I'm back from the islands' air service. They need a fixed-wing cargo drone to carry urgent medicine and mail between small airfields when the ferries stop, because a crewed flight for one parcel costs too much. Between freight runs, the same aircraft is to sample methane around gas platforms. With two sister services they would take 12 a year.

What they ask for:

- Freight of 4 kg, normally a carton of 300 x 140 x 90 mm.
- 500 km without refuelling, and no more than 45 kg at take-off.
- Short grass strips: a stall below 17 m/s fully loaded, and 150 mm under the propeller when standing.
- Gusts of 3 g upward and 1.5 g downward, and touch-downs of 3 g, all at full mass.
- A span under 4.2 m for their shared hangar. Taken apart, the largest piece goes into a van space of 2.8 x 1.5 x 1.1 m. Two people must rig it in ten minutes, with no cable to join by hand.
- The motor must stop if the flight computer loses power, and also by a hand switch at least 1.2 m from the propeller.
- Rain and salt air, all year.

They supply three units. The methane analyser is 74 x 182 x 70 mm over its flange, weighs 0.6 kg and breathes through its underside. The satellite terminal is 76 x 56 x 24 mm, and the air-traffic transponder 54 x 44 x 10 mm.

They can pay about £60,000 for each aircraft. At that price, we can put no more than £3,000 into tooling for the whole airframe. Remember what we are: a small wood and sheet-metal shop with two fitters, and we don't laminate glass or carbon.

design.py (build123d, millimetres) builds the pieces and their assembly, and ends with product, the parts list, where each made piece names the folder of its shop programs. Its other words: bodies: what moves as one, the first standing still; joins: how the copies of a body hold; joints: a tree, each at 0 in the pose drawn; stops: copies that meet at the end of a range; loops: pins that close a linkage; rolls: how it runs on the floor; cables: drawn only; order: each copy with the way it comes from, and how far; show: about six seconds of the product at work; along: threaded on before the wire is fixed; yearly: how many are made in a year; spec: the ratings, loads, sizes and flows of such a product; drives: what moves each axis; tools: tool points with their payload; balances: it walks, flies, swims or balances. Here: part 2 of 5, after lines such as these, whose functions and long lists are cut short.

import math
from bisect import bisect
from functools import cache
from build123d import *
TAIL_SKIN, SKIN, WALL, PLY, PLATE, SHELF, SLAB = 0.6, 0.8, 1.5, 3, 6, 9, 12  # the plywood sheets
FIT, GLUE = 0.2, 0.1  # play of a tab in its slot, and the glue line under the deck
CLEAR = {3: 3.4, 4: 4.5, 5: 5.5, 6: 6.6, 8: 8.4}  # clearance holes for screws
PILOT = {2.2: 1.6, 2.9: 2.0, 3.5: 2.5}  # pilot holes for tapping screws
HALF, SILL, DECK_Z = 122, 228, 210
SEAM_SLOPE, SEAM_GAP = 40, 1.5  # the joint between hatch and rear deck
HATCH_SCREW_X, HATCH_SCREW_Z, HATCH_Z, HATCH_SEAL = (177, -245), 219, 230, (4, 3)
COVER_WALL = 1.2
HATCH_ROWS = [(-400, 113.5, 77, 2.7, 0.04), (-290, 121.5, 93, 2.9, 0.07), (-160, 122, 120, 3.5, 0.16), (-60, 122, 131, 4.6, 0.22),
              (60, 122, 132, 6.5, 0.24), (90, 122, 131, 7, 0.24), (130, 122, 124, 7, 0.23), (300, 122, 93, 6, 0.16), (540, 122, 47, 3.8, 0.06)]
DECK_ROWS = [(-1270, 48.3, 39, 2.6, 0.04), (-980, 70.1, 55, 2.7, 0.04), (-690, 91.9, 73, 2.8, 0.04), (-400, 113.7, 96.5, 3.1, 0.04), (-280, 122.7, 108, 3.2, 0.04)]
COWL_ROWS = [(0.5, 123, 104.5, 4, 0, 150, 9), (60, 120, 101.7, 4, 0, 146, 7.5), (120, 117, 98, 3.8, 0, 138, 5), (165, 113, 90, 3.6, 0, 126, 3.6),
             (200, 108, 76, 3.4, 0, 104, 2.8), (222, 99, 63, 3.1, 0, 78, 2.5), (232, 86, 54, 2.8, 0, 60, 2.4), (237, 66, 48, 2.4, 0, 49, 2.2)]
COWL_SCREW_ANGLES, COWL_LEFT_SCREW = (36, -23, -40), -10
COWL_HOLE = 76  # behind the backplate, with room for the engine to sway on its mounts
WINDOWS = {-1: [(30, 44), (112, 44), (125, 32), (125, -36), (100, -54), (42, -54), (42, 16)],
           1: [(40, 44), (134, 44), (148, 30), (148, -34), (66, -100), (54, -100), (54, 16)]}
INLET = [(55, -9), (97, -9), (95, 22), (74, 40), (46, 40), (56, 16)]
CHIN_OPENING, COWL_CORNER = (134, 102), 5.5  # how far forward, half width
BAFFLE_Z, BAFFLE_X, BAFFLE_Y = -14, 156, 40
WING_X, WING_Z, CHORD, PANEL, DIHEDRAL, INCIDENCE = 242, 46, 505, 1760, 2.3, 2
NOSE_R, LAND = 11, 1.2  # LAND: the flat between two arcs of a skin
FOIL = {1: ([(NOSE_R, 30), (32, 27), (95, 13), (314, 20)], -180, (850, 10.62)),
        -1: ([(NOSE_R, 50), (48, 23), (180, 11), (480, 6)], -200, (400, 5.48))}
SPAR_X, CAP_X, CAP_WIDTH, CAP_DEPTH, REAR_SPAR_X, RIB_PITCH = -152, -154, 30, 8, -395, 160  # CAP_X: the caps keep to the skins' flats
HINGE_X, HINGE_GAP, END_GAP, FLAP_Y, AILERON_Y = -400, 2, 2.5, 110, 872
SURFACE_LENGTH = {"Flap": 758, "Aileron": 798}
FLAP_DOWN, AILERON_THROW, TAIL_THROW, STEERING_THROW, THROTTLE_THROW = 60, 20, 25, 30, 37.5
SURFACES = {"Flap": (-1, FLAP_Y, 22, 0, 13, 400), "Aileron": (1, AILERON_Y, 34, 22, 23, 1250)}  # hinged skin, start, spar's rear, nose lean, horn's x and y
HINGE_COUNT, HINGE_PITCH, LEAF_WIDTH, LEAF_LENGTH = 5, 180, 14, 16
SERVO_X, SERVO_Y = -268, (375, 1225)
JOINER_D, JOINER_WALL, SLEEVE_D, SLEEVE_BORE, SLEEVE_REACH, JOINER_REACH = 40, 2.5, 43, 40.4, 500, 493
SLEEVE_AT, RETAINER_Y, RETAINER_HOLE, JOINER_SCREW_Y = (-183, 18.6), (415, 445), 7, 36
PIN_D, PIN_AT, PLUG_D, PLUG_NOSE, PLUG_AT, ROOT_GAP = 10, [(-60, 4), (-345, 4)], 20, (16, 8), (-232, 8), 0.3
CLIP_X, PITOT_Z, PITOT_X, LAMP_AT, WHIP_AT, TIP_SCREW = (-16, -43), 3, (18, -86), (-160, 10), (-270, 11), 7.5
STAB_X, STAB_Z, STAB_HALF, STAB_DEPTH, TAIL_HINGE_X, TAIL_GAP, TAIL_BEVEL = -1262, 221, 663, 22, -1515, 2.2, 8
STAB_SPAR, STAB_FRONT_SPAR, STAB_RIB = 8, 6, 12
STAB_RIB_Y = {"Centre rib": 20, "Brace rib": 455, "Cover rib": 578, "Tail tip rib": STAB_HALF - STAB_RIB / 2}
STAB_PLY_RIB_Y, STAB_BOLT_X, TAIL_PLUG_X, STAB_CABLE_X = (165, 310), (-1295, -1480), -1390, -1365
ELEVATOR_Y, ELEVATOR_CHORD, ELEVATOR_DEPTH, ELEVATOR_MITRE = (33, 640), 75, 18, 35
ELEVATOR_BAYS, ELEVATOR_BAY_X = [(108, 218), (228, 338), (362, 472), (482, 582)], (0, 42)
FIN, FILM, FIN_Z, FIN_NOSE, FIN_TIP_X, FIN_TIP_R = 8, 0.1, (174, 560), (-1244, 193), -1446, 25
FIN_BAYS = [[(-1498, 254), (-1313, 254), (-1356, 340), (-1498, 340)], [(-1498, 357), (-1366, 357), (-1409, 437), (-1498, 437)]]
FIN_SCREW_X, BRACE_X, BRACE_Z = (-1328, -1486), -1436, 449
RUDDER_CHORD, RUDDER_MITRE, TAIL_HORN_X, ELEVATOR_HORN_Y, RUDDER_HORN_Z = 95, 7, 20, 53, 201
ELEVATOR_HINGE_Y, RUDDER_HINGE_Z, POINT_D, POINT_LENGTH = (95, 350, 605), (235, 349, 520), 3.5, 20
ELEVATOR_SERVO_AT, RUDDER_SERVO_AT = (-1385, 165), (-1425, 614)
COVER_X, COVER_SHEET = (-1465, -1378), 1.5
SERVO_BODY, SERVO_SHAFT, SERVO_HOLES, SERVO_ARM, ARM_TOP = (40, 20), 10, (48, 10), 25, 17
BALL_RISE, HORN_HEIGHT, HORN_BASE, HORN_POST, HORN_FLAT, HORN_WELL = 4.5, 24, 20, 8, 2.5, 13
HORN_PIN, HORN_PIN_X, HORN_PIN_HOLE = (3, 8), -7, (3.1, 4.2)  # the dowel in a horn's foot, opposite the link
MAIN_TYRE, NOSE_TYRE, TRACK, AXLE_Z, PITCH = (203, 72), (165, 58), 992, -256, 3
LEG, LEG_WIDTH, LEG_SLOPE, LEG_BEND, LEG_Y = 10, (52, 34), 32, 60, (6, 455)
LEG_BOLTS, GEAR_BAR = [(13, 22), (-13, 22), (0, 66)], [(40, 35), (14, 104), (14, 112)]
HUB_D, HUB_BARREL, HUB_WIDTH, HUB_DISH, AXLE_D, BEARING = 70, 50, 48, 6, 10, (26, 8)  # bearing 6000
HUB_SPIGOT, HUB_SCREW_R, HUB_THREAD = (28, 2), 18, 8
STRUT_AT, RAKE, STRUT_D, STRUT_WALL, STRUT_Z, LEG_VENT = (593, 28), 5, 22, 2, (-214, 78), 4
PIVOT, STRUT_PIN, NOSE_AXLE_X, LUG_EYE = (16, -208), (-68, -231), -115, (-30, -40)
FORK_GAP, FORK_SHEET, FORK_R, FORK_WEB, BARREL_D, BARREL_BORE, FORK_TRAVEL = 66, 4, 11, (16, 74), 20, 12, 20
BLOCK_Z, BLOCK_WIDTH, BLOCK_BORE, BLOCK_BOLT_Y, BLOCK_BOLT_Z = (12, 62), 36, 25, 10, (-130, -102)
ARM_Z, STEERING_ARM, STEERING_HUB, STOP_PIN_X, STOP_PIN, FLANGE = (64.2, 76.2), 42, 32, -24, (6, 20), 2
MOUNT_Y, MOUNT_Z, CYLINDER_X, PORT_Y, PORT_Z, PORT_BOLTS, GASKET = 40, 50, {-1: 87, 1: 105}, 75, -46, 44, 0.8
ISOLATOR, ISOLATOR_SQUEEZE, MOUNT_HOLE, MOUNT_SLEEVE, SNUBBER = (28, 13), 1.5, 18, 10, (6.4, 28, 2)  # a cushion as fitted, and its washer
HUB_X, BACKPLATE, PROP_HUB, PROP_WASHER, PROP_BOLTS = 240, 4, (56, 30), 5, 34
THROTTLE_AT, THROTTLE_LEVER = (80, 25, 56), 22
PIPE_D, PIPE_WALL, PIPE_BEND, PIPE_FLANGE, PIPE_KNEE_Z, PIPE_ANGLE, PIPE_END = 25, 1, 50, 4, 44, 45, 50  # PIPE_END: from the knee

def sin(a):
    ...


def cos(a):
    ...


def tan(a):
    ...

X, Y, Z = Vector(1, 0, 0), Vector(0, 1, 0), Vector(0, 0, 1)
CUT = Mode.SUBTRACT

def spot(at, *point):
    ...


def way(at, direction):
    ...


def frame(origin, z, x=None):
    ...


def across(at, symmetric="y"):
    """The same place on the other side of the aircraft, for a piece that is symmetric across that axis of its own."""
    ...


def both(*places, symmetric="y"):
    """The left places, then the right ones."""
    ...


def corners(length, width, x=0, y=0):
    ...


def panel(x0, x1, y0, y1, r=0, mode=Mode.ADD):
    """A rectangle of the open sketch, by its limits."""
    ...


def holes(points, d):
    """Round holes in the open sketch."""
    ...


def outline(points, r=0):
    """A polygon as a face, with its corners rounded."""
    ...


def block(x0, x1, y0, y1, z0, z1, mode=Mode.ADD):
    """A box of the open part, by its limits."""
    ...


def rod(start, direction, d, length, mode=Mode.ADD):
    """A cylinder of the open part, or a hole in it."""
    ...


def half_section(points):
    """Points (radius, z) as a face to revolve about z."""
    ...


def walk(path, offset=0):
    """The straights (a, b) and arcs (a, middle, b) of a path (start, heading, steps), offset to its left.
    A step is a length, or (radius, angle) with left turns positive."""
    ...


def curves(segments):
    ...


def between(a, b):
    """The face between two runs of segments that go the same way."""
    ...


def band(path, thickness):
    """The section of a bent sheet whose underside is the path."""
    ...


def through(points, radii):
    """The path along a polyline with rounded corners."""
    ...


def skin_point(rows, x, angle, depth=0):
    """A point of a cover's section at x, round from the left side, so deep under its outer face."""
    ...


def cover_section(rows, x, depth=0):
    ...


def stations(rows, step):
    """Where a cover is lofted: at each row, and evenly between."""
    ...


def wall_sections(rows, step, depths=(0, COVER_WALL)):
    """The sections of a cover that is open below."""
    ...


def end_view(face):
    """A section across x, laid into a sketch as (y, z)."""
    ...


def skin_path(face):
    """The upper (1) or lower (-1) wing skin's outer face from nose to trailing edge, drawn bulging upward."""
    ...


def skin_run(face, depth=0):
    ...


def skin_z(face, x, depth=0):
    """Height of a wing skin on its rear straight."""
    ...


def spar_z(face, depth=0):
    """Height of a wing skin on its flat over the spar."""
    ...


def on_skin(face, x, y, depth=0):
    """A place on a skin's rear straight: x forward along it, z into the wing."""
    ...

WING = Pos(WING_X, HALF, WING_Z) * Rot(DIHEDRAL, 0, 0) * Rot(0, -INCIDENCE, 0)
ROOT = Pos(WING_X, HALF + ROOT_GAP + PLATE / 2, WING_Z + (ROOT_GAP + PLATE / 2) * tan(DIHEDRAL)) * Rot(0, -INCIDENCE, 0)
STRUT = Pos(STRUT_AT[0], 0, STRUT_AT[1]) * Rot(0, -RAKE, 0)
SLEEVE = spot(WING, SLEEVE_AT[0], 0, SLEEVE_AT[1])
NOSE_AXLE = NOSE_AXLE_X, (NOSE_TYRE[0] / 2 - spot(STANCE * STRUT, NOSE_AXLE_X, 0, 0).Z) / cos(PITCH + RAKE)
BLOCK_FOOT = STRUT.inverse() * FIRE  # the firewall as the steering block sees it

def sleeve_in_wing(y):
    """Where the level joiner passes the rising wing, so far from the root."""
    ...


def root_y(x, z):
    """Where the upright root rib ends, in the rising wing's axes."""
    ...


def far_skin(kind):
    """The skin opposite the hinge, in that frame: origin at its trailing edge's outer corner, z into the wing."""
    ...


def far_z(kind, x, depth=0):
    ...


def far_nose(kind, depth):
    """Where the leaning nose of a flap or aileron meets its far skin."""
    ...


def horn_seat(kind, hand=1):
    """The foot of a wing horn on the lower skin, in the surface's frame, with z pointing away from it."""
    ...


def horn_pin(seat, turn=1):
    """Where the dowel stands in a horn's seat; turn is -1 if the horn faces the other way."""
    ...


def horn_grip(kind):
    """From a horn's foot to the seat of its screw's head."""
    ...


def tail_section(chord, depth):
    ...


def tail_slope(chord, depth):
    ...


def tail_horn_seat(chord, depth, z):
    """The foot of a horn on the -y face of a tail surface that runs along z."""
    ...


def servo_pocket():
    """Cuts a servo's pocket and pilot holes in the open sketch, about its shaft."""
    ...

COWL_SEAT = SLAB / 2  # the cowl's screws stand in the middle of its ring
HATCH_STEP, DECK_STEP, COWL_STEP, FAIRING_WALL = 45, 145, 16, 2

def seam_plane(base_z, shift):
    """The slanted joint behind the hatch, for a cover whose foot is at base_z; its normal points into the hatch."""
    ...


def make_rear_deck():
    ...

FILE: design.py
def make_seam_seal():
    """Its foot sticks under the deck's edge, and its bead fills the seam out to the hatch's edge, which squeezes it."""
    with BuildPart() as strip:
        add(Pos(0, 0, HATCH_Z - DECK_Z) * Solid.make_loft([f.outer_wire() for f in wall_sections(HATCH_ROWS, HATCH_STEP, (0.3, COVER_WALL + 2.5))]))
        split(bisect_by=seam_plane(DECK_Z, -SEAM_GAP / 2), keep=Keep.TOP)
        add(Solid.make_loft([f.outer_wire() for f in wall_sections(DECK_ROWS[-3:], DECK_STEP, (0.3, COVER_WALL + 2))]))
        split(bisect_by=seam_plane(DECK_Z, -5), keep=Keep.TOP)
        split(bisect_by=seam_plane(DECK_Z, SEAM_GAP / 2 + 0.5), keep=Keep.BOTTOM)
        split(bisect_by=Plane.XY.offset(HATCH_Z + PLY - DECK_Z), keep=Keep.TOP)
        add(make_rear_deck(), mode=CUT)
    return strip.part


def cowl_screws():
    """The seats of the cowl's screws on its outer face: one on top, three on each side, and one more by the long left window."""
    def seat(angle):
        here = skin_point(COWL_ROWS, COWL_SEAT, angle)
        around = skin_point(COWL_ROWS, COWL_SEAT, angle + 0.5) - skin_point(COWL_ROWS, COWL_SEAT, angle - 0.5)
        return frame(here, around.cross(skin_point(COWL_ROWS, COWL_SEAT + 1, angle) - here))
    return [seat(90), *both(*(seat(a) for a in COWL_SCREW_ANGLES)), seat(COWL_LEFT_SCREW)]


def cowl_room():
    end = COWL_ROWS[-1][0]
    xs = [-12, *stations(COWL_ROWS, COWL_STEP)[:-1], end - COVER_WALL]
    return Solid.make_loft([cover_section(COWL_ROWS, x, COVER_WALL).outer_wire() for x in xs])


def cowl_openings():
    """Each opening as it is routed: the plane that the cutter comes from, the outline on it, and how deep it goes."""
    inlets = [outline([(j * y, z) for y, z in INLET], COWL_CORNER) for j in (1, -1)]
    windows = [(Plane((0, j * 125, 0), x_dir=X, z_dir=Y * j), [outline([(x, -j * z) for x, z in WINDOWS[j]], COWL_CORNER)], 26) for j in (1, -1)]
    chin = outline([(-20, -CHIN_OPENING[1]), (CHIN_OPENING[0], -CHIN_OPENING[1]), CHIN_OPENING, (-20, CHIN_OPENING[1])], 14)
    return [(Plane.YZ.offset(COWL_ROWS[-1][0] + 1), [Face(Wire.make_circle(COWL_HOLE / 2)), *inlets], 38), *windows,
            (Plane((0, 0, -151), x_dir=X, z_dir=-Z), [chin], 38)]


def make_cowl():
    with BuildPart() as cowl:
        add(Solid.make_loft([cover_section(COWL_ROWS, x).outer_wire() for x in stations(COWL_ROWS, COWL_STEP)]))
        add(cowl_room(), mode=CUT)
        for plane, faces, depth in cowl_openings():
            for face in faces:
                extrude(plane * face, amount=depth, dir=-plane.z_dir, mode=CUT)
        for seat in cowl_screws():
            rod(spot(seat, 0, 0, 2), -way(seat, Z), 3.2, 6, CUT)
    return cowl.part


RING_PILOT = 20


def cowl_ring_outline():
    with BuildSketch() as plan:
        add(end_view(cover_section(COWL_ROWS, SLAB, COVER_WALL + 0.1)))
        add(outline([(-106, -160), (106, -160), (106, 40), (60, 88), (-60, 88), (-106, 40)], 20), mode=CUT)
        panel(-HALF, HALF, -160, -138, mode=CUT)
    return Plane.YZ * plan.face()


def make_cowl_ring():
    with BuildPart() as ring:
        extrude(cowl_ring_outline(), amount=SLAB, dir=X)
        for seat in cowl_screws():
            rod(seat.position, -way(seat, Z), PILOT[2.9], RING_PILOT, CUT)
    return ring.part


def make_baffle():  # leads the air from an inlet to its cylinder
    def edge(x, angle=-8):
        for _ in range(8):
            point = skin_point(COWL_ROWS, x, angle, COVER_WALL + 0.05)
            angle *= (BAFFLE_Z - COVER_SHEET / 2) / point.Z
        return x, point.Y

    with BuildPart() as baffle:
        with BuildSketch():
            with BuildLine():
                wall = Spline(*[edge(x) for x in range(BAFFLE_X, 229, 4)])
                Polyline(wall @ 1, (228, BAFFLE_Y), (BAFFLE_X, BAFFLE_Y), wall @ 0)
            make_face()
        extrude(amount=COVER_SHEET / 2, both=True)
    return baffle.part


# ---------------------------------------------------------------- wing

HINGE_Y = [(k - (HINGE_COUNT - 1) / 2) * HINGE_PITCH for k in range(HINGE_COUNT)]
SPAN_END = PANEL - PLATE  # skins and spars end on the tip rib
RIB_Y = [k * RIB_PITCH for k in range(1, PANEL // RIB_PITCH)]
WEB_Z = spar_z(-1, SKIN + CAP_DEPTH), spar_z(1, SKIN + CAP_DEPTH)
RIB_TAB_Z = 0, 10


def skin_plane(face):
    return Plane((0, 0, 0), x_dir=X, z_dir=Y * -face)


def wing_servo(k):
    return on_skin(-1, SERVO_X, SERVO_Y[k], SKIN) * Rot(0, 180, 0)


def make_wing_skin(face, hand):
    with BuildPart() as skin:
        extrude(Pos(0, -5, 0) * (skin_plane(face) * band(skin_path(face), SKIN)), amount=SPAN_END + 5, dir=Y)
        split(bisect_by=Plane(WING.inverse() * frame((0, HALF + ROOT_GAP, 0), Y)), keep=Keep.TOP)
        for kind, (hinged, start, *_) in SURFACES.items():
            edge = HINGE_X + (HINGE_GAP if hinged == face else 3)
            block(edge, -CHORD - 5, start - END_GAP, start + SURFACE_LENGTH[kind] + END_GAP, -60, 60, CUT)
        if face < 0:
            for k in range(len(SERVO_Y)):
                with Locations(wing_servo(k) * Pos(SERVO_SHAFT, 0, 0)):
                    Box(56, 22, 6, mode=CUT)
            for y in RETAINER_Y:
                rod((sleeve_in_wing(y).X, y, 0), -Z, RETAINER_HOLE + FIT, 40, CUT)
        if hand < 0:
            mirror(about=Plane.XZ, mode=Mode.REPLACE)
    return skin.part


def rib_blank(depth, rear):
    """Adds a rib to the open sketch: under the skins, notched for the nose dowel and the spar caps."""
    add(between(*([*skin_run(face, depth)[1:-1], [skin_run(face, depth)[-1][0], Vector(rear, skin_z(face, rear, depth))]] for face in (1, -1))))
    panel(0, -NOSE_R - 3, -30, 30, mode=CUT)
    holes([(-NOSE_R, 0)], 2 * (NOSE_R - SKIN) + 2 * FIT)
    for z, out in zip(WEB_Z, (-60, 60)):
        panel(CAP_X - CAP_WIDTH / 2 - FIT, CAP_X + CAP_WIDTH / 2 + FIT, z - math.copysign(depth - SKIN, out) * 2, out, mode=CUT)


def make_rib(y=None):
    """A plain rib, or the one that carries the sleeve so far from the root."""
    with BuildPart() as rib:
        with BuildSketch(Plane.XZ):
            rib_blank(SKIN, REAR_SPAR_X + PLY / 2)
            panel(REAR_SPAR_X + PLY, REAR_SPAR_X - PLY / 2, *RIB_TAB_Z)
            panel(SPAR_X - (PLY + FIT) / 2, SPAR_X + (PLY + FIT) / 2, sum(WEB_Z) / 2, WEB_Z[1] + 1, mode=CUT)
            add(outline([(-40, -11), (-128, -17), (-128, 35), (-90, 31), (-40, 18)], 6), mode=CUT)
            add(outline([(-258, -15), (-372, -5), (-372, 16), (-300, 28), (-258, 33)], 6), mode=CUT)
            holes([PLUG_AT], 26)
            if y:
                holes([(sleeve_in_wing(y).X, sleeve_in_wing(y).Z)], SLEEVE_D + 2 * FIT)
            else:
                holes([(-188, 9)], 42)
        extrude(amount=PLY / 2, both=True)
    return rib.part


COLLAR_Y = RIB_Y[2] - (PLY + SHELF) / 2


def make_sleeve_collar():
    """Doubles the outer sleeve rib, where the joiner's end bears, and hands its force to the spar."""
    centre = sleeve_in_wing(COLLAR_Y)
    with BuildPart() as collar:
        with BuildSketch(Plane.XZ):
            rib_blank(SKIN, REAR_SPAR_X)
            panel(SPAR_X - PLY / 2, centre.X - 32, -60, 60, mode=Mode.INTERSECT)
            holes([(centre.X, centre.Z)], SLEEVE_D + 3 * FIT)
        extrude(amount=SHELF / 2, both=True)
    return collar.part


def make_root_rib():
    sleeve = spot(ROOT.inverse(), *SLEEVE)
    with BuildPart() as rib:
        with BuildSketch(Plane.XZ):
            rib_blank(SKIN + 0.15, -CHORD + 15)
            holes([(sleeve.X, sleeve.Z)], SLEEVE_D + FIT)
            holes(PIN_AT, PIN_D + 0.1)
            holes([PLUG_AT], PLUG_D + FIT)
        extrude(amount=PLATE / 2, both=True)
    return rib.part


def tip_screws():
    return [*((x, PITOT_Z + j * TIP_SCREW) for x in CLIP_X for j in (1, -1)), (LAMP_AT[0] - 50, LAMP_AT[1]), (LAMP_AT[0] + 18, LAMP_AT[1]),
            *((WHIP_AT[0] + 8, WHIP_AT[1] + j * 12) for j in (1, -1))]


def make_tip_rib():
    with BuildPart() as rib:
        with BuildSketch(Plane.XZ):
            upper, lower = skin_run(1), skin_run(-1)
            add(Face(Wire(curves([*upper, [upper[-1][-1], lower[-1][-1]], *(s[::-1] for s in lower[::-1])]))))
            holes(tip_screws(), PILOT[2.2])
            holes([(PITOT_X[1], PITOT_Z), (LAMP_AT[0] - 28, LAMP_AT[1]), (PLUG_AT[0], WHIP_AT[1])], 7)
        extrude(amount=PLATE / 2, both=True)
    return rib.part


def make_stub_rib():
    """Closes the fixed trailing edge beside the flap and the aileron."""
    front, rear = REAR_SPAR_X - PLY / 2, -CHORD + 10
    with BuildPart() as rib:
        with BuildSketch(Plane.XZ):
            add(outline([(x, skin_z(face, x, SKIN)) for x, face in ((front, 1), (rear, 1), (rear, -1), (front, -1))]))
        extrude(amount=PLATE / 2, both=True)
    return rib.part


def web_blank(x, low, high):
    """Adds a spar's web to the open sketch, from the root rib to the tip rib."""
    add(outline([(SPAN_END, low), (SPAN_END, high), *((root_y(x + PLY / 2, z), z) for z in (high, low))]))


def make_spar_web():
    with BuildPart() as web:
        with BuildSketch(Plane.YZ):
            web_blank(SPAR_X, *WEB_Z)
            for y in RIB_Y:
                panel(y - (PLY + FIT) / 2, y + (PLY + FIT) / 2, WEB_Z[0] - 1, sum(WEB_Z) / 2, mode=CUT)
            with Locations(*[(y + RIB_PITCH / 2, sum(WEB_Z) / 2) for y in RIB_Y[4:]]):
                SlotOverall(110, 28, mode=CUT)
        extrude(amount=PLY / 2, both=True)
    return web.part


def make_rear_spar():
    low, high = (skin_z(face, REAR_SPAR_X - PLY / 2, SKIN) for face in (-1, 1))
    with BuildPart() as spar:
        with BuildSketch(Plane.YZ):
            web_blank(REAR_SPAR_X, low, high)
            for y in RIB_Y:
                panel(y - (PLY + FIT) / 2, y + (PLY + FIT) / 2, RIB_TAB_Z[0] - FIT / 2, RIB_TAB_Z[1] + FIT / 2, mode=CUT)
            for kind, (face, start, *_) in SURFACES.items():
                with Locations(*[(start + SURFACE_LENGTH[kind] / 2 + y, high if face > 0 else low) for y in HINGE_Y]):
                    Rectangle(LEAF_WIDTH + 1, 2.4, mode=CUT)
        extrude(amount=PLY / 2, both=True)
    return spar.part


STICK_START = 2.5  # caps and nose dowel end inside the root rib


def make_spar_cap():
    with BuildPart() as cap:
        Box(CAP_WIDTH, SPAN_END - STICK_START, CAP_DEPTH)
    return cap.part


def make_leading_edge():
    with BuildPart() as dowel:
        Cylinder(NOSE_R - SKIN, SPAN_END - STICK_START, rotation=(90, 0, 0))
    return dowel.part


def make_servo_plate():
    """Lies on the lower skin from rib to rib; the aileron's is turned over."""
    near = RIB_Y[1] + PLY / 2 + GLUE - SERVO_Y[0]
    far = near + RIB_PITCH - PLY - 2 * GLUE
    with BuildPart() as plate:
        with BuildSketch():
            panel(-24, 44, near, far)
            for y0, y1 in ((near + 8, -22), (22, far - 8)):
                panel(-10, 30, y0, y1, 6, CUT)
            servo_pocket()
        extrude(amount=PLATE / 2, both=True)
    return plate.part


PAD_WIDTH, PAD_Y, PAD_Z = 25, (RETAINER_Y[0] - 14, RETAINER_Y[1] + 14), spar_z(-1, SKIN)
PAD_SECTION = [*((y, 0) for y in PAD_Y), *((y, sleeve_in_wing(y).Z - SLEEVE_D / 2 - GLUE - PAD_Z) for y in PAD_Y[::-1])]


def make_retainer_pad():
    """A wedge between the lower skin and the sleeve, under the retaining screws."""
    with BuildPart() as pad:
        extrude(Plane.YZ * outline(PAD_SECTION), amount=PAD_WIDTH / 2, both=True)
        for y in RETAINER_Y:
            rod((0, y, 0), Z, RETAINER_HOLE, SLAB, CUT)
    return pad.part


def retainer_holes(hand=1):
    """Where the retaining screws cross the joiner's axis, and the way down to their heads; origin in the middle of the joiner."""
    return [(Y * hand * spot(WING, *sleeve_in_wing(y)).Y, Vector(0, hand * sin(DIHEDRAL), -cos(DIHEDRAL))) for y in RETAINER_Y]


JOINER_SCREW = Y * JOINER_SCREW_Y, X  # fore and aft, through the joiner's neutral plane; off the middle, so that the joiner goes in one way only


def make_joiner():
    with BuildPart() as tube:
        with BuildSketch(Plane.XZ):
            Circle(JOINER_D / 2)
            Circle(JOINER_D / 2 - JOINER_WALL, mode=CUT)
        extrude(amount=HALF + JOINER_REACH, both=True)
        for centre, down in [*retainer_holes(1), *retainer_holes(-1), JOINER_SCREW]:
            rod(centre + down * JOINER_D, -down, 5, 2 * JOINER_D, CUT)
    return tube.part


def make_joiner_cap():  # leads the joiner into the sleeves
    spigot, bore = JOINER_D / 2 - JOINER_WALL - GLUE, JOINER_D / 2 - 6.5
    with BuildPart() as cap:
        revolve(half_section([(bore, -10), (spigot - 0.6, -10), (spigot, -9), (spigot, 0), (JOINER_D / 2, 0), (JOINER_D / 2, 1), (bore + 2.5, 9), (bore, 9)]), Axis.Z)
    return cap.part


def make_sleeve(y0, y1, screws, hole):
    with BuildPart() as tube:
        with BuildSketch(Plane.XZ.offset(-y0)):
            Circle(SLEEVE_D / 2)
            Circle(SLEEVE_BORE / 2, mode=CUT)
        extrude(amount=y0 - y1)
        for centre, down in screws:
            rod(centre + down * JOINER_D, -down, hole, 2 * JOINER_D, CUT)
    return tube.part


PIN_PROFILE = [(0, -16), (4, -16), (PIN_D / 2, -14), (PIN_D / 2, PLATE), (9, PLATE), (9, PLATE + 2), (0, PLATE + 2)]


def make_incidence_pin():
    with BuildPart() as pin:
        revolve(half_section(PIN_PROFILE), Axis.Z)
    return pin.part


# ---------------------------------------------------------------- flaps and ailerons

RECESS_CUTTER = 6


def surface_chord(kind):
    return (HINGE_X + CHORD) / cos(FOIL[SURFACES[kind][0]][2][1])


def spar_section(kind):
    rear = -SURFACES[kind][2]
    return [(-HINGE_GAP, -SKIN / 2), far_nose(kind, SKIN), (rear, far_z(kind, rear, SKIN)), (rear, -SKIN / 2)]


def core_section(kind):
    front, rear = -SURFACES[kind][2], 6 - surface_chord(kind)
    return [(front, -SKIN / 2), (front, far_z(kind, front, SKIN)), (rear, far_z(kind, rear, SKIN)), (rear, -SKIN / 2)]


def horn_holes(kind, hands):
    """Cuts a horn screw's hole, the well for its head and the dowel's hole in the open part."""
    for hand in hands:
        seat = horn_seat(kind, hand)
        rod(seat.position, -way(seat, Z), CLEAR[4], 40, CUT)
        rod(spot(seat, 0, 0, -horn_grip(kind)), -way(seat, Z), HORN_WELL, 20, CUT)
        rod(horn_pin(seat, hand), -way(seat, Z), *HORN_PIN_HOLE, CUT)


def make_surface_spar(kind):
    """Drilled for either wing."""
    with BuildPart() as spar:
        extrude(Plane.XZ * outline(spar_section(kind)), amount=SURFACE_LENGTH[kind] / 2, both=True)
        with BuildSketch(Plane.YZ):
            with Locations(*[(y, (SKIN - RECESS_CUTTER) / 2) for y in HINGE_Y]):
                SlotCenterToCenter(LEAF_WIDTH + 1, RECESS_CUTTER)
        extrude(amount=-LEAF_LENGTH - 1.5, mode=CUT)
        horn_holes(kind, (1, -1))
    return spar.part


def make_surface_core(kind):
    with BuildPart() as core:
        extrude(Plane.XZ * outline(core_section(kind)), amount=SURFACE_LENGTH[kind] / 2, both=True)
    return core.part


def surface_skin_place(kind, face):
    """The middle plane of a flap's or aileron's skin, from its trailing edge."""
    if face == SURFACES[kind][0]:
        return Pos(-surface_chord(kind), 0, -SKIN)
    return far_skin(kind) * Pos(0, 0, SKIN / 2)


def make_surface_skin(kind, face):
    place = surface_skin_place(kind, face)
    nose = (-HINGE_GAP, 0) if face == SURFACES[kind][0] else far_nose(kind, SKIN)
    seat = place.inverse() * horn_seat(kind)
    screw = seat.position - way(seat, Z) * (seat.position.Z / way(seat, Z).Z)
    with BuildPart() as skin:
        with BuildSketch():
            panel(0, spot(place.inverse(), nose[0], 0, nose[1]).X, -SURFACE_LENGTH[kind] / 2, SURFACE_LENGTH[kind] / 2)
            holes([(screw.X, screw.Y)], CLEAR[4] if face < 0 else HORN_WELL + 1)
            if face < 0:
                holes([(screw.X, horn_pin(seat).Y)], HORN_PIN_HOLE[0])
        extrude(amount=SKIN / 2, both=True)
    return skin.part


# ---------------------------------------------------------------- tail

STAB_REAR = TAIL_HINGE_X + TAIL_GAP
STAB_NOSE_X, STAB_ROOM = STAB_X - STAB_DEPTH / 2, STAB_DEPTH - 2 * TAIL_SKIN
STAB_PATH = (STAB_REAR, -STAB_DEPTH / 2), 0, [STAB_NOSE_X - STAB_REAR, (STAB_DEPTH / 2, 180), STAB_NOSE_X - STAB_REAR]
FRONT_SPAR_HALF = STAB_PLY_RIB_Y[-1] + 10
COVER_SCREW_X = COVER_X[0] + 8, COVER_X[1] - 8
COVER_SCREW_Y = STAB_RIB_Y["Cover rib"], STAB_RIB_Y["Tail tip rib"]
RUDDER_SERVO = Pos(RUDDER_SERVO_AT[0], RUDDER_SERVO_AT[1], STAB_Z - STAB_DEPTH / 2 + SERVO_BODY[1] / 2) * Rot(-90, 0, 0)
SERVO_SIDE_HOLES = [(-3, -20), (23, -4)]  # x and z of the tapped holes in the flanks of a case that is made for flat mounting too


def make_tailplane_skin():
    with BuildPart() as skin:
        extrude(Plane.XZ * band(STAB_PATH, TAIL_SKIN), amount=STAB_HALF, both=True)
        rod((TAIL_PLUG_X, 0, 0), -Z, PLUG_D + FIT, STAB_DEPTH, CUT)
        for j in (1, -1):
            for x in STAB_BOLT_X:
                rod((x, j * STAB_RIB_Y["Centre rib"], STAB_DEPTH), -Z, CLEAR[4], 2 * STAB_DEPTH, CUT)
            rod((BRACE_X, j * STAB_RIB_Y["Brace rib"], 0), Z, 3.2, STAB_DEPTH, CUT)
            block(RUDDER_SERVO_AT[0] - 26, RUDDER_SERVO_AT[0] + 39, j * (RUDDER_SERVO_AT[1] - 28), j * (RUDDER_SERVO_AT[1] + 22), 0, -STAB_DEPTH, CUT)
            for x in COVER_SCREW_X:
                for y in COVER_SCREW_Y:
                    rod((x, j * y, 0), -Z, 3.2, STAB_DEPTH, CUT)
    return skin.part


def stab_rib_holes(name):
    """Each hole of a tailplane rib: x, the way it is drilled, diameter."""
    cable = [(STAB_CABLE_X, Y, 9)]
    pilots = [(x, Z, PILOT[2.9]) for x in COVER_SCREW_X]
    return {"Centre rib": cable + [(x, Z, CLEAR[4]) for x in STAB_BOLT_X], "Brace rib": cable + [(BRACE_X, Z, PILOT[2.9])],
            "Cover rib": cable + pilots, "Tail tip rib": pilots + [(x, Y, PILOT[3.5]) for x in FIN_SCREW_X]}[name]


def stab_rib_ends(y):
    front = STAB_CABLE_X + 20 if y == STAB_RIB_Y["Cover rib"] else STAB_NOSE_X - (STAB_FRONT_SPAR if y < FRONT_SPAR_HALF else 0)
    return STAB_REAR + STAB_SPAR, front


def make_stab_rib(name):
    with BuildPart() as rib:
        block(*stab_rib_ends(STAB_RIB_Y[name]), -STAB_RIB / 2, STAB_RIB / 2, -STAB_ROOM / 2, STAB_ROOM / 2)
        for x, along, d in stab_rib_holes(name):
            rod(X * x - along * STAB_ROOM, along, d, 2 * STAB_ROOM, CUT)
    return rib.part


def make_tail_ply_rib():
    with BuildPart() as rib:
        with BuildSketch(Plane.XZ):
            panel(*stab_rib_ends(STAB_PLY_RIB_Y[0]), -STAB_ROOM / 2, STAB_ROOM / 2)
            with GridLocations(54, 0, 4, 1), Locations((STAB_CABLE_X - 27, 0)):
                SlotOverall(46, 11, mode=CUT)
        extrude(amount=PLY / 2, both=True)
    return rib.part


def make_front_spar():
    with BuildPart() as spar:
        block(-STAB_FRONT_SPAR, 0, -FRONT_SPAR_HALF, FRONT_SPAR_HALF, -STAB_ROOM / 2, STAB_ROOM / 2)
    return spar.part


def make_tailplane_spar():
    with BuildPart() as spar:
        block(0, STAB_SPAR, -STAB_HALF, STAB_HALF, -STAB_ROOM / 2, STAB_ROOM / 2)
        for y in ELEVATOR_HINGE_Y:
            for j in (1, -1):
                rod((0, j * y, 0), X, POINT_D + 0.1, STAB_SPAR, CUT)
    return spar.part


HORN_TURN = {"Elevator": 1, "Rudder": -1}  # a rudder's horn has its link on the lower side
# Elevator and rudder: chord, depth, from, to, mitre at each end, hinges, horn; along z, with the horn on -y
TAIL_SURFACES = {"Elevator": (ELEVATOR_CHORD, ELEVATOR_DEPTH, *ELEVATOR_Y, (0, ELEVATOR_MITRE), ELEVATOR_HINGE_Y, ELEVATOR_HORN_Y),
                 "Rudder": (RUDDER_CHORD, FIN, *FIN_Z, (-RUDDER_MITRE, 0), RUDDER_HINGE_Z, RUDDER_HORN_Z)}


def tail_horn(kind, hand=1):
    chord, depth, *_, z = TAIL_SURFACES[kind]
    seat = tail_horn_seat(chord, depth, z)
    return seat if hand > 0 else across(seat)


def tail_hinge(kind, hand):
    """The hinge's frame in an elevator or rudder, whose own axes lie square to the horn's face."""
    return Rot(0, 0, hand * tail_slope(*TAIL_SURFACES[kind][:2]))


def make_tail_surface(kind, hand):
    chord, depth, z0, z1, mitres, hinges, _ = TAIL_SURFACES[kind]
    hinge = tail_hinge(kind, hand)
    seat = hinge * tail_horn(kind, hand)
    with BuildPart() as surface:
        extrude(hinge * Pos(0, 0, z0) * outline(tail_section(chord, depth)), amount=z1 - z0, dir=Z)
        for z, mitre, keep in zip((z0, z1), mitres, (Keep.TOP, Keep.BOTTOM)):
            if mitre:
                split(bisect_by=Plane((0, 0, z), z_dir=way(hinge, (-sin(mitre), 0, cos(mitre)))), keep=keep)
        for z in hinges:
            rod((0, 0, z), -way(hinge, X), POINT_D + 0.1, POINT_LENGTH + 3, CUT)
        rod(seat.position, -way(seat, Z), CLEAR[4], 30, CUT)
        rod(spot(seat, 0, 0, -horn_grip(kind)), -way(seat, Z), HORN_WELL, 20, CUT)
        rod(horn_pin(seat, HORN_TURN[kind]), -way(seat, Z), *HORN_PIN_HOLE, CUT)
        if kind == "Elevator":
            for face in elevator_bays(hand):
                extrude(seat * face, amount=depth, dir=-way(seat, Z), mode=CUT)
    return surface.part


def elevator_bays(hand):
    """Routed through, and covered with film; in the frame of the horn's foot."""
    return [outline([(y - ELEVATOR_HORN_Y, hand * x) for y, x in ((y0, ELEVATOR_BAY_X[0]), (y1, ELEVATOR_BAY_X[0]), (y1, ELEVATOR_BAY_X[1]), (y0, ELEVATOR_BAY_X[1]))], 8)
            for y0, y1 in ELEVATOR_BAYS]


def make_elevator_film():
    stretch = 1 / abs(way(tail_horn("Elevator"), Z).Y)
    root = [(ELEVATOR_Y[0], x) for x in (ELEVATOR_CHORD, TAIL_BEVEL)]
    tip = [(ELEVATOR_Y[1] - x * tan(ELEVATOR_MITRE), x) for x in (TAIL_BEVEL, ELEVATOR_CHORD)]
    with BuildPart() as film:
        with BuildSketch():
            add(outline([(y - ELEVATOR_HORN_Y, (x - TAIL_HORN_X) * stretch) for y, x in root + tip]))
            holes([(0, 0)], HORN_BASE + 1)
        extrude(amount=FILM / 2, both=True)
    return film.part


def fin_outline(inset=0):
    """The fin's side view; inset draws its rounded leading edge and tip in."""
    lean = (Vector(FIN_TIP_X, FIN_Z[1]) - Vector(*FIN_NOSE)).normalized()
    foot = (Vector(*FIN_NOSE) - Vector(STAB_REAR, FIN_Z[0])).normalized()
    nose = Vector(*FIN_NOSE) - foot * (inset / foot.cross(lean).Z)
    tip = nose + lean * ((FIN_Z[1] - inset - nose.Y) / lean.Y)
    face = outline([(STAB_REAR, FIN_Z[0]), (nose.X, nose.Y), (tip.X, tip.Y), (STAB_REAR, tip.Y)])
    return face.fillet_2d(FIN_TIP_R - inset, [face.vertices().sort_by_distance(tip)[0]])


def fin_holes():
    holes([(x, STAB_Z) for x in FIN_SCREW_X], 4)
    holes([(BRACE_X, BRACE_Z)], CLEAR[3])


FIN_EDGE = 3

def make_fin():
    with BuildPart() as fin:
        with BuildSketch():
            add(fin_outline())
        extrude(amount=FIN / 2, both=True)
        fillet([e for e in fin.edges() if abs(e.center().Z) > FIN / 2 - 0.1 and e.center().X > STAB_REAR + 1 and e.center().Y > FIN_NOSE[1]], FIN_EDGE)
        with BuildSketch():
            for bay in FIN_BAYS:
                add(outline(bay, 3.5))
            with Locations(*[(x, STAB_Z) for x in FIN_SCREW_X]):
                Circle(2)
            with Locations((BRACE_X, BRACE_Z)):
                Circle(CLEAR[3] / 2)
        extrude(amount=FIN, both=True, mode=CUT)
        for z in RUDDER_HINGE_Z:
            rod((STAB_REAR, z, 0), X, POINT_D + 0.1, POINT_LENGTH + 1, CUT)
    return fin.part


def make_fin_film():
    with BuildPart() as film:
        with BuildSketch():
            add(fin_outline(FIN_EDGE))
            fin_holes()
        extrude(amount=FILM / 2, both=True)
    return film.part


BRACE_SHEET, BRACE_WIDTH, BRACE_EAR = 3, 10, 15
BRACE_TOP = STAB_Z + STAB_DEPTH / 2
BRACE_PATH = through([(STAB_RIB_Y["Brace rib"] - 7, BRACE_TOP), (STAB_RIB_Y["Brace rib"] + BRACE_EAR, BRACE_TOP),
                      (STAB_HALF, BRACE_Z - BRACE_EAR), (STAB_HALF, BRACE_Z + 7)], [2 * BRACE_SHEET] * 2)


def make_fin_brace():
    with BuildPart() as brace:
        extrude(Plane.YZ * band(BRACE_PATH, BRACE_SHEET), amount=BRACE_WIDTH / 2, both=True)
        rod((0, STAB_RIB_Y["Brace rib"], BRACE_TOP), Z, CLEAR[3], BRACE_SHEET, CUT)
        rod((0, STAB_HALF, BRACE_Z), -Y, CLEAR[3], BRACE_SHEET, CUT)
    return brace.part


def make_servo_cover():
    x, y = RUDDER_SERVO_AT
    with BuildPart() as cover:
        with BuildSketch():
            panel(*COVER_X, COVER_SCREW_Y[0] - 6, COVER_SCREW_Y[1] + 6, 4)
            holes([(u, v) for u in COVER_SCREW_X for v in COVER_SCREW_Y], 3.2)
            holes([(x + u, y + v) for u, v in SERVO_SIDE_HOLES], CLEAR[3])
            panel(x - 20, x + 20, y + ARM_TOP - 5, y + ARM_TOP + 1, 2, CUT)
        extrude(amount=COVER_SHEET / 2, both=True)
    return cover.part


HORN_LENGTH = HORN_HEIGHT + 4
HORN_PROFILE = [(0, 0), (HORN_BASE / 2, 0), (HORN_BASE / 2, 1.5), (HORN_POST / 2, 15), (HORN_POST / 2, HORN_LENGTH - 0.5), (HORN_POST / 2 - 0.5, HORN_LENGTH), (0, HORN_LENGTH)]
HORN_THREAD, HORN_FLAT_Z = 10, 17


def make_horn():
    with BuildPart() as horn:
        revolve(half_section(HORN_PROFILE), Axis.Z)
        rod((0, 0, 0), Z, 4, HORN_THREAD, CUT)
        rod((0, 0, 0), Z, 3.3, HORN_THREAD + 3, CUT)
        rod((HORN_PIN_X, 0, 0), Z, *HORN_PIN_HOLE, CUT)
        block(HORN_FLAT, 9, -9, 9, HORN_FLAT_Z, HORN_LENGTH, CUT)
        rod((HORN_FLAT, 0, HORN_HEIGHT), -X, 3, HORN_POST, CUT)
    return horn.part


# ---------------------------------------------------------------- landing gear

LEG_FOOT_R, LEG_HOLE = LEG_WIDTH[1] / 2, CLEAR[6]
LEG_KNEE = 128, -(LEG_Y[1] - 128) * tan(LEG_SLOPE)  # y where it leaves the belly, z where it turns upright
LEG_PATH = through([(LEG_Y[0], 0), (LEG_KNEE[0], 0), (LEG_Y[1], LEG_KNEE[1]), (LEG_Y[1], AXLE_Z - LEG_FOOT_R - 1)], [LEG_BEND + LEG] * 2)


def make_main_leg():
    with BuildPart() as leg:
        extrude(Plane.YZ * band(LEG_PATH, -LEG), amount=LEG_WIDTH[0] / 2, both=True)
        top, knee = walk(LEG_PATH)[2]
        with BuildSketch(Plane((0, top.X, top.Y), x_dir=X, z_dir=(0, sin(LEG_SLOPE), cos(LEG_SLOPE)))):
            for j in (1, -1):
                add(outline([(j * LEG_WIDTH[0] / 2, 0), (j * LEG_FOOT_R, (knee - top).length), (j * LEG_FOOT_R, LEG_Y[1] + 50), (j * LEG_WIDTH[0], LEG_Y[1] + 50), (j * LEG_WIDTH[0], 0)]))
        extrude(amount=100, both=True, mode=CUT)
        with BuildSketch(Plane.XZ):
            panel(-LEG_WIDTH[1], LEG_WIDTH[1], AXLE_Z, AXLE_Z - LEG_WIDTH[1])
            holes([(0, AXLE_Z)], LEG_WIDTH[1])
        extrude(amount=-LEG_Y[1] - 1, mode=CUT)
        for x, y in LEG_BOLTS:
            rod((x, y, 0), -Z, LEG_HOLE, LEG, CUT)
        rod((0, LEG_Y[1], AXLE_Z), -Y, CLEAR[8], LEG, CUT)
    return leg.part


BEARING_Z = HUB_WIDTH / 2 - HUB_DISH  # the outer face of each bearing
HUB_OUTSIDE = [(HUB_D / 2 - 1, HUB_WIDTH / 2), (HUB_D / 2, HUB_WIDTH / 2 - 1), (HUB_D / 2, HUB_WIDTH / 2 - 3), (HUB_BARREL / 2, HUB_WIDTH / 2 - 3)]
SEAT_R, TYRE_BORE = (BEARING[0] - 0.01) / 2, HUB_BARREL - 1.5  # the seat is M7, and the tyre is stretched on
HUB_INSIDE = [(27, HUB_WIDTH / 2), (21, BEARING_Z), (SEAT_R + 0.5, BEARING_Z), (SEAT_R, BEARING_Z - 0.5),
              (SEAT_R, BEARING_Z - BEARING[1]), (11, BEARING_Z - BEARING[1])]


HUB_SCREWS = [(HUB_SCREW_R * cos(a), HUB_SCREW_R * sin(a)) for a in (0, 120, 240)]


def hub_joint(inner):
    """The face on which a half of a hub meets the other, from the barrel to the bore: the inner half has the spigot."""
    r, depth = HUB_SPIGOT[0] / 2, HUB_SPIGOT[1]
    pilot = [(r - 0.03, 0), (r - 0.03, 0.6 - depth), (r - 0.4, 0.2 - depth)] if inner else [(r, 0), (r, depth)]
    return [(HUB_BARREL / 2, 0.5), (HUB_BARREL / 2 - 0.5, 0), *pilot, (HUB_INSIDE[-1][0], pilot[-1][1])]


def make_hub(inner):
    """The halves are screwed together through the tyre."""
    with BuildPart() as hub:
        revolve(half_section([*HUB_INSIDE[::-1], *HUB_OUTSIDE, *hub_joint(inner)]), Axis.Z)
        for x, y in HUB_SCREWS:
            for d, depth in [(CLEAR[3], BEARING_Z)] if inner else [(3, HUB_THREAD), (2.5, HUB_THREAD + 3)]:
                rod((x, y, 0), Z, d, depth, CUT)
    return hub.part


def make_tyre(d, width):  # without its needle valve
    bead, crown = HUB_WIDTH / 2 - 3, d / 2
    widest = (HUB_D / 2 + crown) / 2
    with BuildPart() as tyre:
        with BuildSketch(Plane.XZ):
            with BuildLine():
                side = [(HUB_D / 2 + 0.5, bead), (widest, width / 2), (crown - width / 7, width * 0.36)]
                wall = Spline(*side, (crown, 0), *((r, -z) for r, z in side[::-1]))
                Polyline(wall @ 1, (TYRE_BORE / 2, -bead), (TYRE_BORE / 2, bead), wall @ 0)
            make_face()
            with Locations((widest, 0)):
                Ellipse(crown - widest - 6, width / 2 - 6, mode=CUT)
            holes([wall @ (0.5 + k * 0.055) for k in range(-2, 3)], 2.4)  # the tread's grooves
        revolve(axis=Axis.Z)
    return tyre.part


def make_ring(bore, d, length):
    """Spacers, collars, washers and the rings of a bearing."""
    with BuildPart() as ring:
        with BuildSketch():
            Circle(d / 2)
            Circle(bore / 2, mode=CUT)
        extrude(amount=length)
    return ring.part


# Bore, outside, length
RINGS = {"Bearing spacer": (AXLE_D + 0.2, 14, 2 * (BEARING_Z - BEARING[1])), "Wheel spacer": (AXLE_D + 0.2, 14, FORK_GAP / 2 - BEARING_Z),
         "Strut spacer": (AXLE_D + 0.2, 14, FORK_GAP / 2 - 4.1), "Leg collar": (STRUT_D + 0.1, 30, 8),
         "Pivot barrel": (BARREL_BORE, BARREL_D, FORK_GAP - 2.2), "Mount sleeve": (MOUNT_SLEEVE - 3, MOUNT_SLEEVE, SLAB + 2 * ISOLATOR[1])}
AXLE_SEAT = TRACK / 2 - BEARING_Z - LEG_Y[1]  # from the leg to the inner bearing
AXLE_JOURNAL, AXLE_ENDS = 2 * BEARING_Z - 0.5, (24, 14)
SHAFT_R = AXLE_D / 2 - 0.005
AXLE_PROFILE = [(3.2, -AXLE_ENDS[0]), (4, 0.8 - AXLE_ENDS[0]), (4, 0), (8, 0), (8, AXLE_SEAT - 4), (7, AXLE_SEAT - 3), (7, AXLE_SEAT), (SHAFT_R, AXLE_SEAT),
                (SHAFT_R, AXLE_SEAT + AXLE_JOURNAL - 1), (4, AXLE_SEAT + AXLE_JOURNAL), (4, AXLE_SEAT + AXLE_JOURNAL + AXLE_ENDS[1] - 0.8),
                (3.2, AXLE_SEAT + AXLE_JOURNAL + AXLE_ENDS[1])]


def make_main_axle():
    with BuildPart() as axle:
        revolve(half_section([(0, AXLE_PROFILE[0][1]), *AXLE_PROFILE, (0, AXLE_PROFILE[-1][1])]), Axis.Z)
    return axle.part


PIN_THREAD = 10


def make_fork_pin():
    with BuildPart() as pin:
        Cylinder(SHAFT_R, FORK_GAP)
        chamfer(pin.edges().filter_by(GeomType.CIRCLE), 0.5)
        for j in (1, -1):
            rod(Z * j * FORK_GAP / 2, Z * -j, 5, PIN_THREAD, CUT)
            rod(Z * j * FORK_GAP / 2, Z * -j, 4.2, PIN_THREAD + 3, CUT)
    return pin.part


def make_fork_side():
    pins = [PIVOT, STRUT_PIN, NOSE_AXLE]
    with BuildPart() as side:
        with BuildSketch(Plane.XZ):
            add(outline(pins))
            offset(amount=FORK_R)
            holes(pins, CLEAR[5] - 0.3)
        extrude(amount=FORK_SHEET / 2, both=True)
    return side.part


FORK_LINE = Vector(NOSE_AXLE[0] - PIVOT[0], 0, NOSE_AXLE[1] - PIVOT[1]).normalized()
FORK_FRONT = frame((PIVOT[0], 0, PIVOT[1]), FORK_LINE.cross(Y), FORK_LINE)


def make_fork_web():
    with BuildPart() as web:
        with BuildSketch():
            panel(*FORK_WEB, -FORK_GAP / 2, FORK_GAP / 2)
            with Locations((FORK_WEB[0] + 16, 0)):
                SlotOverall(48, 7, rotation=90, mode=CUT)
        extrude(amount=-FORK_SHEET)
    return web.part


def make_nose_leg():
    """Open at its foot, where water drains."""
    with BuildPart() as leg:
        with BuildSketch(Plane.XY.offset(STRUT_Z[0])):
            Circle(STRUT_D / 2)
            Circle(STRUT_D / 2 - STRUT_WALL, mode=CUT)
        extrude(amount=STRUT_Z[1] - STRUT_Z[0])
        rod((PIVOT[0], -STRUT_D, PIVOT[1]), Y, BARREL_D, 2 * STRUT_D, CUT)
        rod((0, -STRUT_D, sum(ARM_Z) / 2), Y, 4.1, 2 * STRUT_D, CUT)
        rod((0, 0, LUG_EYE[1]), X, LEG_VENT, STRUT_D, CUT)
    return leg.part


def make_strut_lug():
    x, z = LUG_EYE
    with BuildPart() as lug:
        with BuildSketch(Plane.XZ):
            add(outline([(-STRUT_D / 2, z + 22), (x - 2, z + 6.5), (x, z - 7), (-STRUT_D / 2, z - 7)]))
            with Locations(LUG_EYE):
                Circle(7)
            holes([LUG_EYE], 5.2)
        extrude(amount=2, both=True)
    return lug.part


BLOCK_THREAD, STOP_PIN_HOLE, BACKING = 12, (STOP_PIN[0] - 0.03, 11), (48, 14, 3)


def block_bolts():
    """On the steering block's back, with z pointing at the firewall."""
    return [BLOCK_FOOT * Pos(0, j * BLOCK_BOLT_Y, z) * Rot(0, -90, 0) for z in BLOCK_BOLT_Z for j in (1, -1)]


BLOCK_WINDOW = (-50, -30, BLOCK_Z[0] + 9, BLOCK_Z[1] - 14)


def make_steering_block():
    with BuildPart() as body:
        block(-90, BLOCK_WIDTH / 2, -BLOCK_WIDTH / 2, BLOCK_WIDTH / 2, *BLOCK_Z)
        split(bisect_by=Plane(BLOCK_FOOT * Rot(0, 90, 0)), keep=Keep.TOP)
        rod((0, 0, BLOCK_Z[0]), Z, BLOCK_BORE, BLOCK_Z[1] - BLOCK_Z[0], CUT)
        chamfer(body.edges().filter_by(GeomType.CIRCLE), 0.5)
        with BuildSketch(Plane.XZ):
            panel(*BLOCK_WINDOW, 6)
        extrude(amount=BLOCK_WIDTH, both=True, mode=CUT)
        rod((STOP_PIN_X, 0, BLOCK_Z[1]), -Z, *STOP_PIN_HOLE, CUT)
        for at in block_bolts():
            rod(at.position, -way(at, Z), 5, BLOCK_THREAD, CUT)
            rod(at.position, -way(at, Z), 4.2, BLOCK_THREAD + 3, CUT)
    return body.part


def make_backing_strip():
    """Spreads the pull of two of the block's screws over the firewall."""
    with BuildPart() as strip:
        with BuildSketch():
            RectangleRounded(BACKING[1], BACKING[0], 3)
            holes([(0, j * BLOCK_BOLT_Y) for j in (1, -1)], CLEAR[5])
        extrude(amount=BACKING[2])
    return strip.part


ARM_FLAT = STEERING_HUB / 2 - 0.8  # under the cross screw's head


def steering_arm_outline():
    """Hub, arm, and two fingers that meet the stop pin just past full lock."""
    finger = 180 - STEERING_THROW - 19
    with BuildSketch() as plan:
        add(outline([(0, 0), (0, STEERING_ARM), (26 * cos(finger), 26 * sin(finger))]))
        offset(amount=4)
        SlotCenterPoint((13 * cos(finger), -13 * sin(finger)), (26 * cos(finger), -26 * sin(finger)), 8)
        Circle(STEERING_HUB / 2)
        fillet([v for v in plan.vertices() if abs(Vector(v).length - STEERING_HUB / 2) < 0.01 and abs(v.Y) > 1], 3.2)
        panel(-6, 6, -ARM_FLAT, -STEERING_HUB, mode=CUT)
    return plan.face()


def make_steering_arm():
    middle = sum(ARM_Z) / 2
    with BuildPart() as arm:
        extrude(Plane.XY.offset(ARM_Z[0]) * steering_arm_outline(), amount=ARM_Z[1] - ARM_Z[0], dir=Z)
        rod((0, 0, ARM_Z[0]), Z, STRUT_D + 0.1, 20, CUT)
        rod((0, STEERING_ARM, ARM_Z[0]), Z, 3, 20, CUT)
        rod((0, 0, middle), -Y, 4.1, 20, CUT)
        rod((0, 0, middle), Y, 4, 22, CUT)
        rod((0, 0, middle), Y, 3.3, 25, CUT)
    return arm.part


def make_bush(bore, d, length, flange):
    with BuildPart() as bush:
        revolve(half_section([(bore / 2, flange[1]), (flange[0] / 2, flange[1]), (flange[0] / 2, 0), (d / 2, 0), (d / 2, 0.5 - length), (d / 2 - 0.4, -length), (bore / 2, -length)]), Axis.Z)
    return bush.part


GAS_LENGTH, GAS_BODY, GAS_D = math.dist(LUG_EYE, STRUT_PIN), (16, 126), 15
GAS_STROKE = GAS_LENGTH - (Vector(*STRUT_PIN) - Vector(*PIVOT)).rotate(Axis.Z, -FORK_TRAVEL).add(Vector(*PIVOT) - Vector(*LUG_EYE)).length
GAS = STRUT * frame((LUG_EYE[0], 0, LUG_EYE[1]), (STRUT_PIN[0] - LUG_EYE[0], 0, STRUT_PIN[1] - LUG_EYE[1]), Y)


def make_gas_spring():
    with BuildPart() as body:
        rod((0, 0, GAS_BODY[0]), Z, GAS_D, GAS_BODY[1] - GAS_BODY[0])
        fillet(body.edges().filter_by(GeomType.CIRCLE), 2)
        block(-4.9, 4.9, -5, 5, 0, GAS_BODY[0] + 1)
        rod((-4.9, 0, 0), X, 10, 9.8)
        block(-2.1, 2.1, -6, 6, -6, 10, CUT)
        rod((-5, 0, 0), X, 5.1, 10, CUT)
        rod((0, 0, GAS_BODY[1]), -Z, 6.1, 10, CUT)
        rod((0, 0, GAS_BODY[1] - 6), -Z, 12.1, 8 + GAS_STROKE, CUT)
    return body.part


def make_gas_spring_rod():
    with BuildPart() as piston:
        rod((0, 0, GAS_BODY[1] - 14), Z, 12, 8)
        rod((0, 0, GAS_BODY[1] - 10), Z, 6, GAS_LENGTH - GAS_BODY[1] + 4)
        rod((-4, 0, GAS_LENGTH), X, 17, 8)
        rod((-4, 0, GAS_LENGTH), X, AXLE_D + 0.1, 8, CUT)
    return piston.part


# ---------------------------------------------------------------- engine, propeller and exhaust

CASE_X, FOOT_X, FOOT, HEAD_Y, CRANK_D = 25, ISOLATOR[1] + SNUBBER[2], 20, 101, 20


def spark_plug(hand):
    return frame((CYLINDER_X[hand] - 6, hand * (HEAD_Y + 2), 6), (-0.55, hand * 0.83, 0.1))


def cylinder_with_head():
    plug = Pos(-CYLINDER_X[1], 0, 0) * spark_plug(1)
    with BuildPart() as barrel:
        rod((0, 20, 0), Y, 56, HEAD_Y - 20)
        block(-17, 17, PORT_Y - 29, PORT_Y + 25, -10, PORT_Z)
        rod((0, PORT_Y, PORT_Z), Z, PIPE_D - 2 * PIPE_WALL, 20, CUT)
        for j in (1, -1):
            rod((0, PORT_Y + j * PORT_BOLTS / 2, PORT_Z), Z, 5, 12, CUT)
        with BuildSketch(*[Plane.XZ.offset(-y) for y in range(50, HEAD_Y, 8)]):
            RectangleRounded(78, 80, 16)
            panel(-17, 17, -20, -40, mode=CUT)
        extrude(amount=-2.5)
        with BuildSketch(*[Plane.XY.offset(z - 1.25) for z in range(-32, 33, 8)]):
            panel(-33, 33, HEAD_Y - 3, HEAD_Y + 16, 8)
        extrude(amount=2.5)
        rod(plug.position, way(plug, Z), 20, 30, CUT)
        rod(spot(plug, 0, 0, -8), way(plug, Z), 12, 22)
    return barrel.part


def make_engine():
    with BuildPart() as engine:
        revolve(Plane.XY * outline([(3, 0), (3, 35), (CASE_X - 1, 35), (CASE_X - 1, 20), (CASE_X, 20), (CASE_X, 42), (140, 42), (160, 31), (HUB_X - 24, 24), (HUB_X - 24, 0)]), Axis.X)
        with BuildSketch(Plane.YZ.offset(CASE_X)):
            for y, z in corners(2 * MOUNT_Y, 2 * MOUNT_Z):
                SlotCenterPoint((y / 2, z / 2), (y, z), 20)
        extrude(amount=10)
        x, y, z = THROTTLE_AT
        block(x - 20, x + 20, 4 - y, y - 4, 30, z + 14)  # carburettor
        rod((x, 0, z + 14), Z, 36, 14)
        rod((x, 0, z + 28), -Z, 26, 12, CUT)
        rod((x, y - 4, z), -Y, 6.1, 6, CUT)
        rod((x, y - 10, z), -Y, 9.1, 4.2, CUT)
        rod((x - 20, -12, z + 6), -X, 5, 10)
        for y, z in corners(2 * MOUNT_Y, 2 * MOUNT_Z):
            rod((FOOT_X, y, z), X, 22, FOOT)
            rod((FOOT_X, y, z), X, 6, FOOT, CUT)
        rod((HUB_X - 24, 0, 0), -X, CRANK_D + 0.1, 80, CUT)
        rod((139.9, 0, 0), X, 50.1, 12.2, CUT)
        left = cylinder_with_head()
        add([Pos(CYLINDER_X[1], 0, 0) * left, Pos(CYLINDER_X[-1], 0, 0) * left.mirror(Plane.XZ)])
    return engine.part


PROP_X = HUB_X + BACKPLATE
PROP_FRONT = PROP_X + PROP_HUB[1]
PILOT_END = PROP_FRONT + 22
PROP_SCREWS = [(PROP_BOLTS / 2 * cos(a), PROP_BOLTS / 2 * sin(a)) for a in range(0, 360, 60)]


def make_crankshaft():
    with BuildPart() as crank:
        revolve(Plane.XY * outline([(137, 0), (137, CRANK_D / 2), (140, CRANK_D / 2), (140, 25), (152, 25), (152, CRANK_D / 2), (HUB_X - 22, CRANK_D / 2),
                                    (HUB_X - 22, 24), (HUB_X - 14, 29), (HUB_X, 29), (HUB_X, 4.98), (PILOT_END, 4.98), (PILOT_END, 0)]), Axis.X)
        for y, z in PROP_SCREWS:
            rod((HUB_X, y, z), -X, 5, 14, CUT)
        rod((PILOT_END, 0, 0), -X, 5, 16, CUT)
    return crank.part


def make_throttle_lever():
    """With its shaft along z and the lever along y, as a servo's arm."""
    with BuildPart() as lever:
        with BuildSketch():
            SlotCenterPoint((0, THROTTLE_LEVER / 2), (0, THROTTLE_LEVER), 9)
        extrude(amount=-3.5)
        rod((0, 0, 0), -Z, 6, 12)
        rod((0, 0, -10.1), -Z, 9, 4)
        rod((0, THROTTLE_LEVER, 0), -Z, 3, 4, CUT)
    return lever.part


def make_plug_cap():
    with BuildPart() as cap:
        revolve(half_section([(6, 4), (8.5, 4), (8.5, 20), (6, 22), (6, 36), (0, 36), (0, 14), (6, 14)]), Axis.Z)
    return cap.part


def hub_holes(x, length):
    rod((x, 0, 0), X, 10, length, CUT)
    for y, z in PROP_SCREWS:
        rod((x, y, z), X, 5.2, length, CUT)
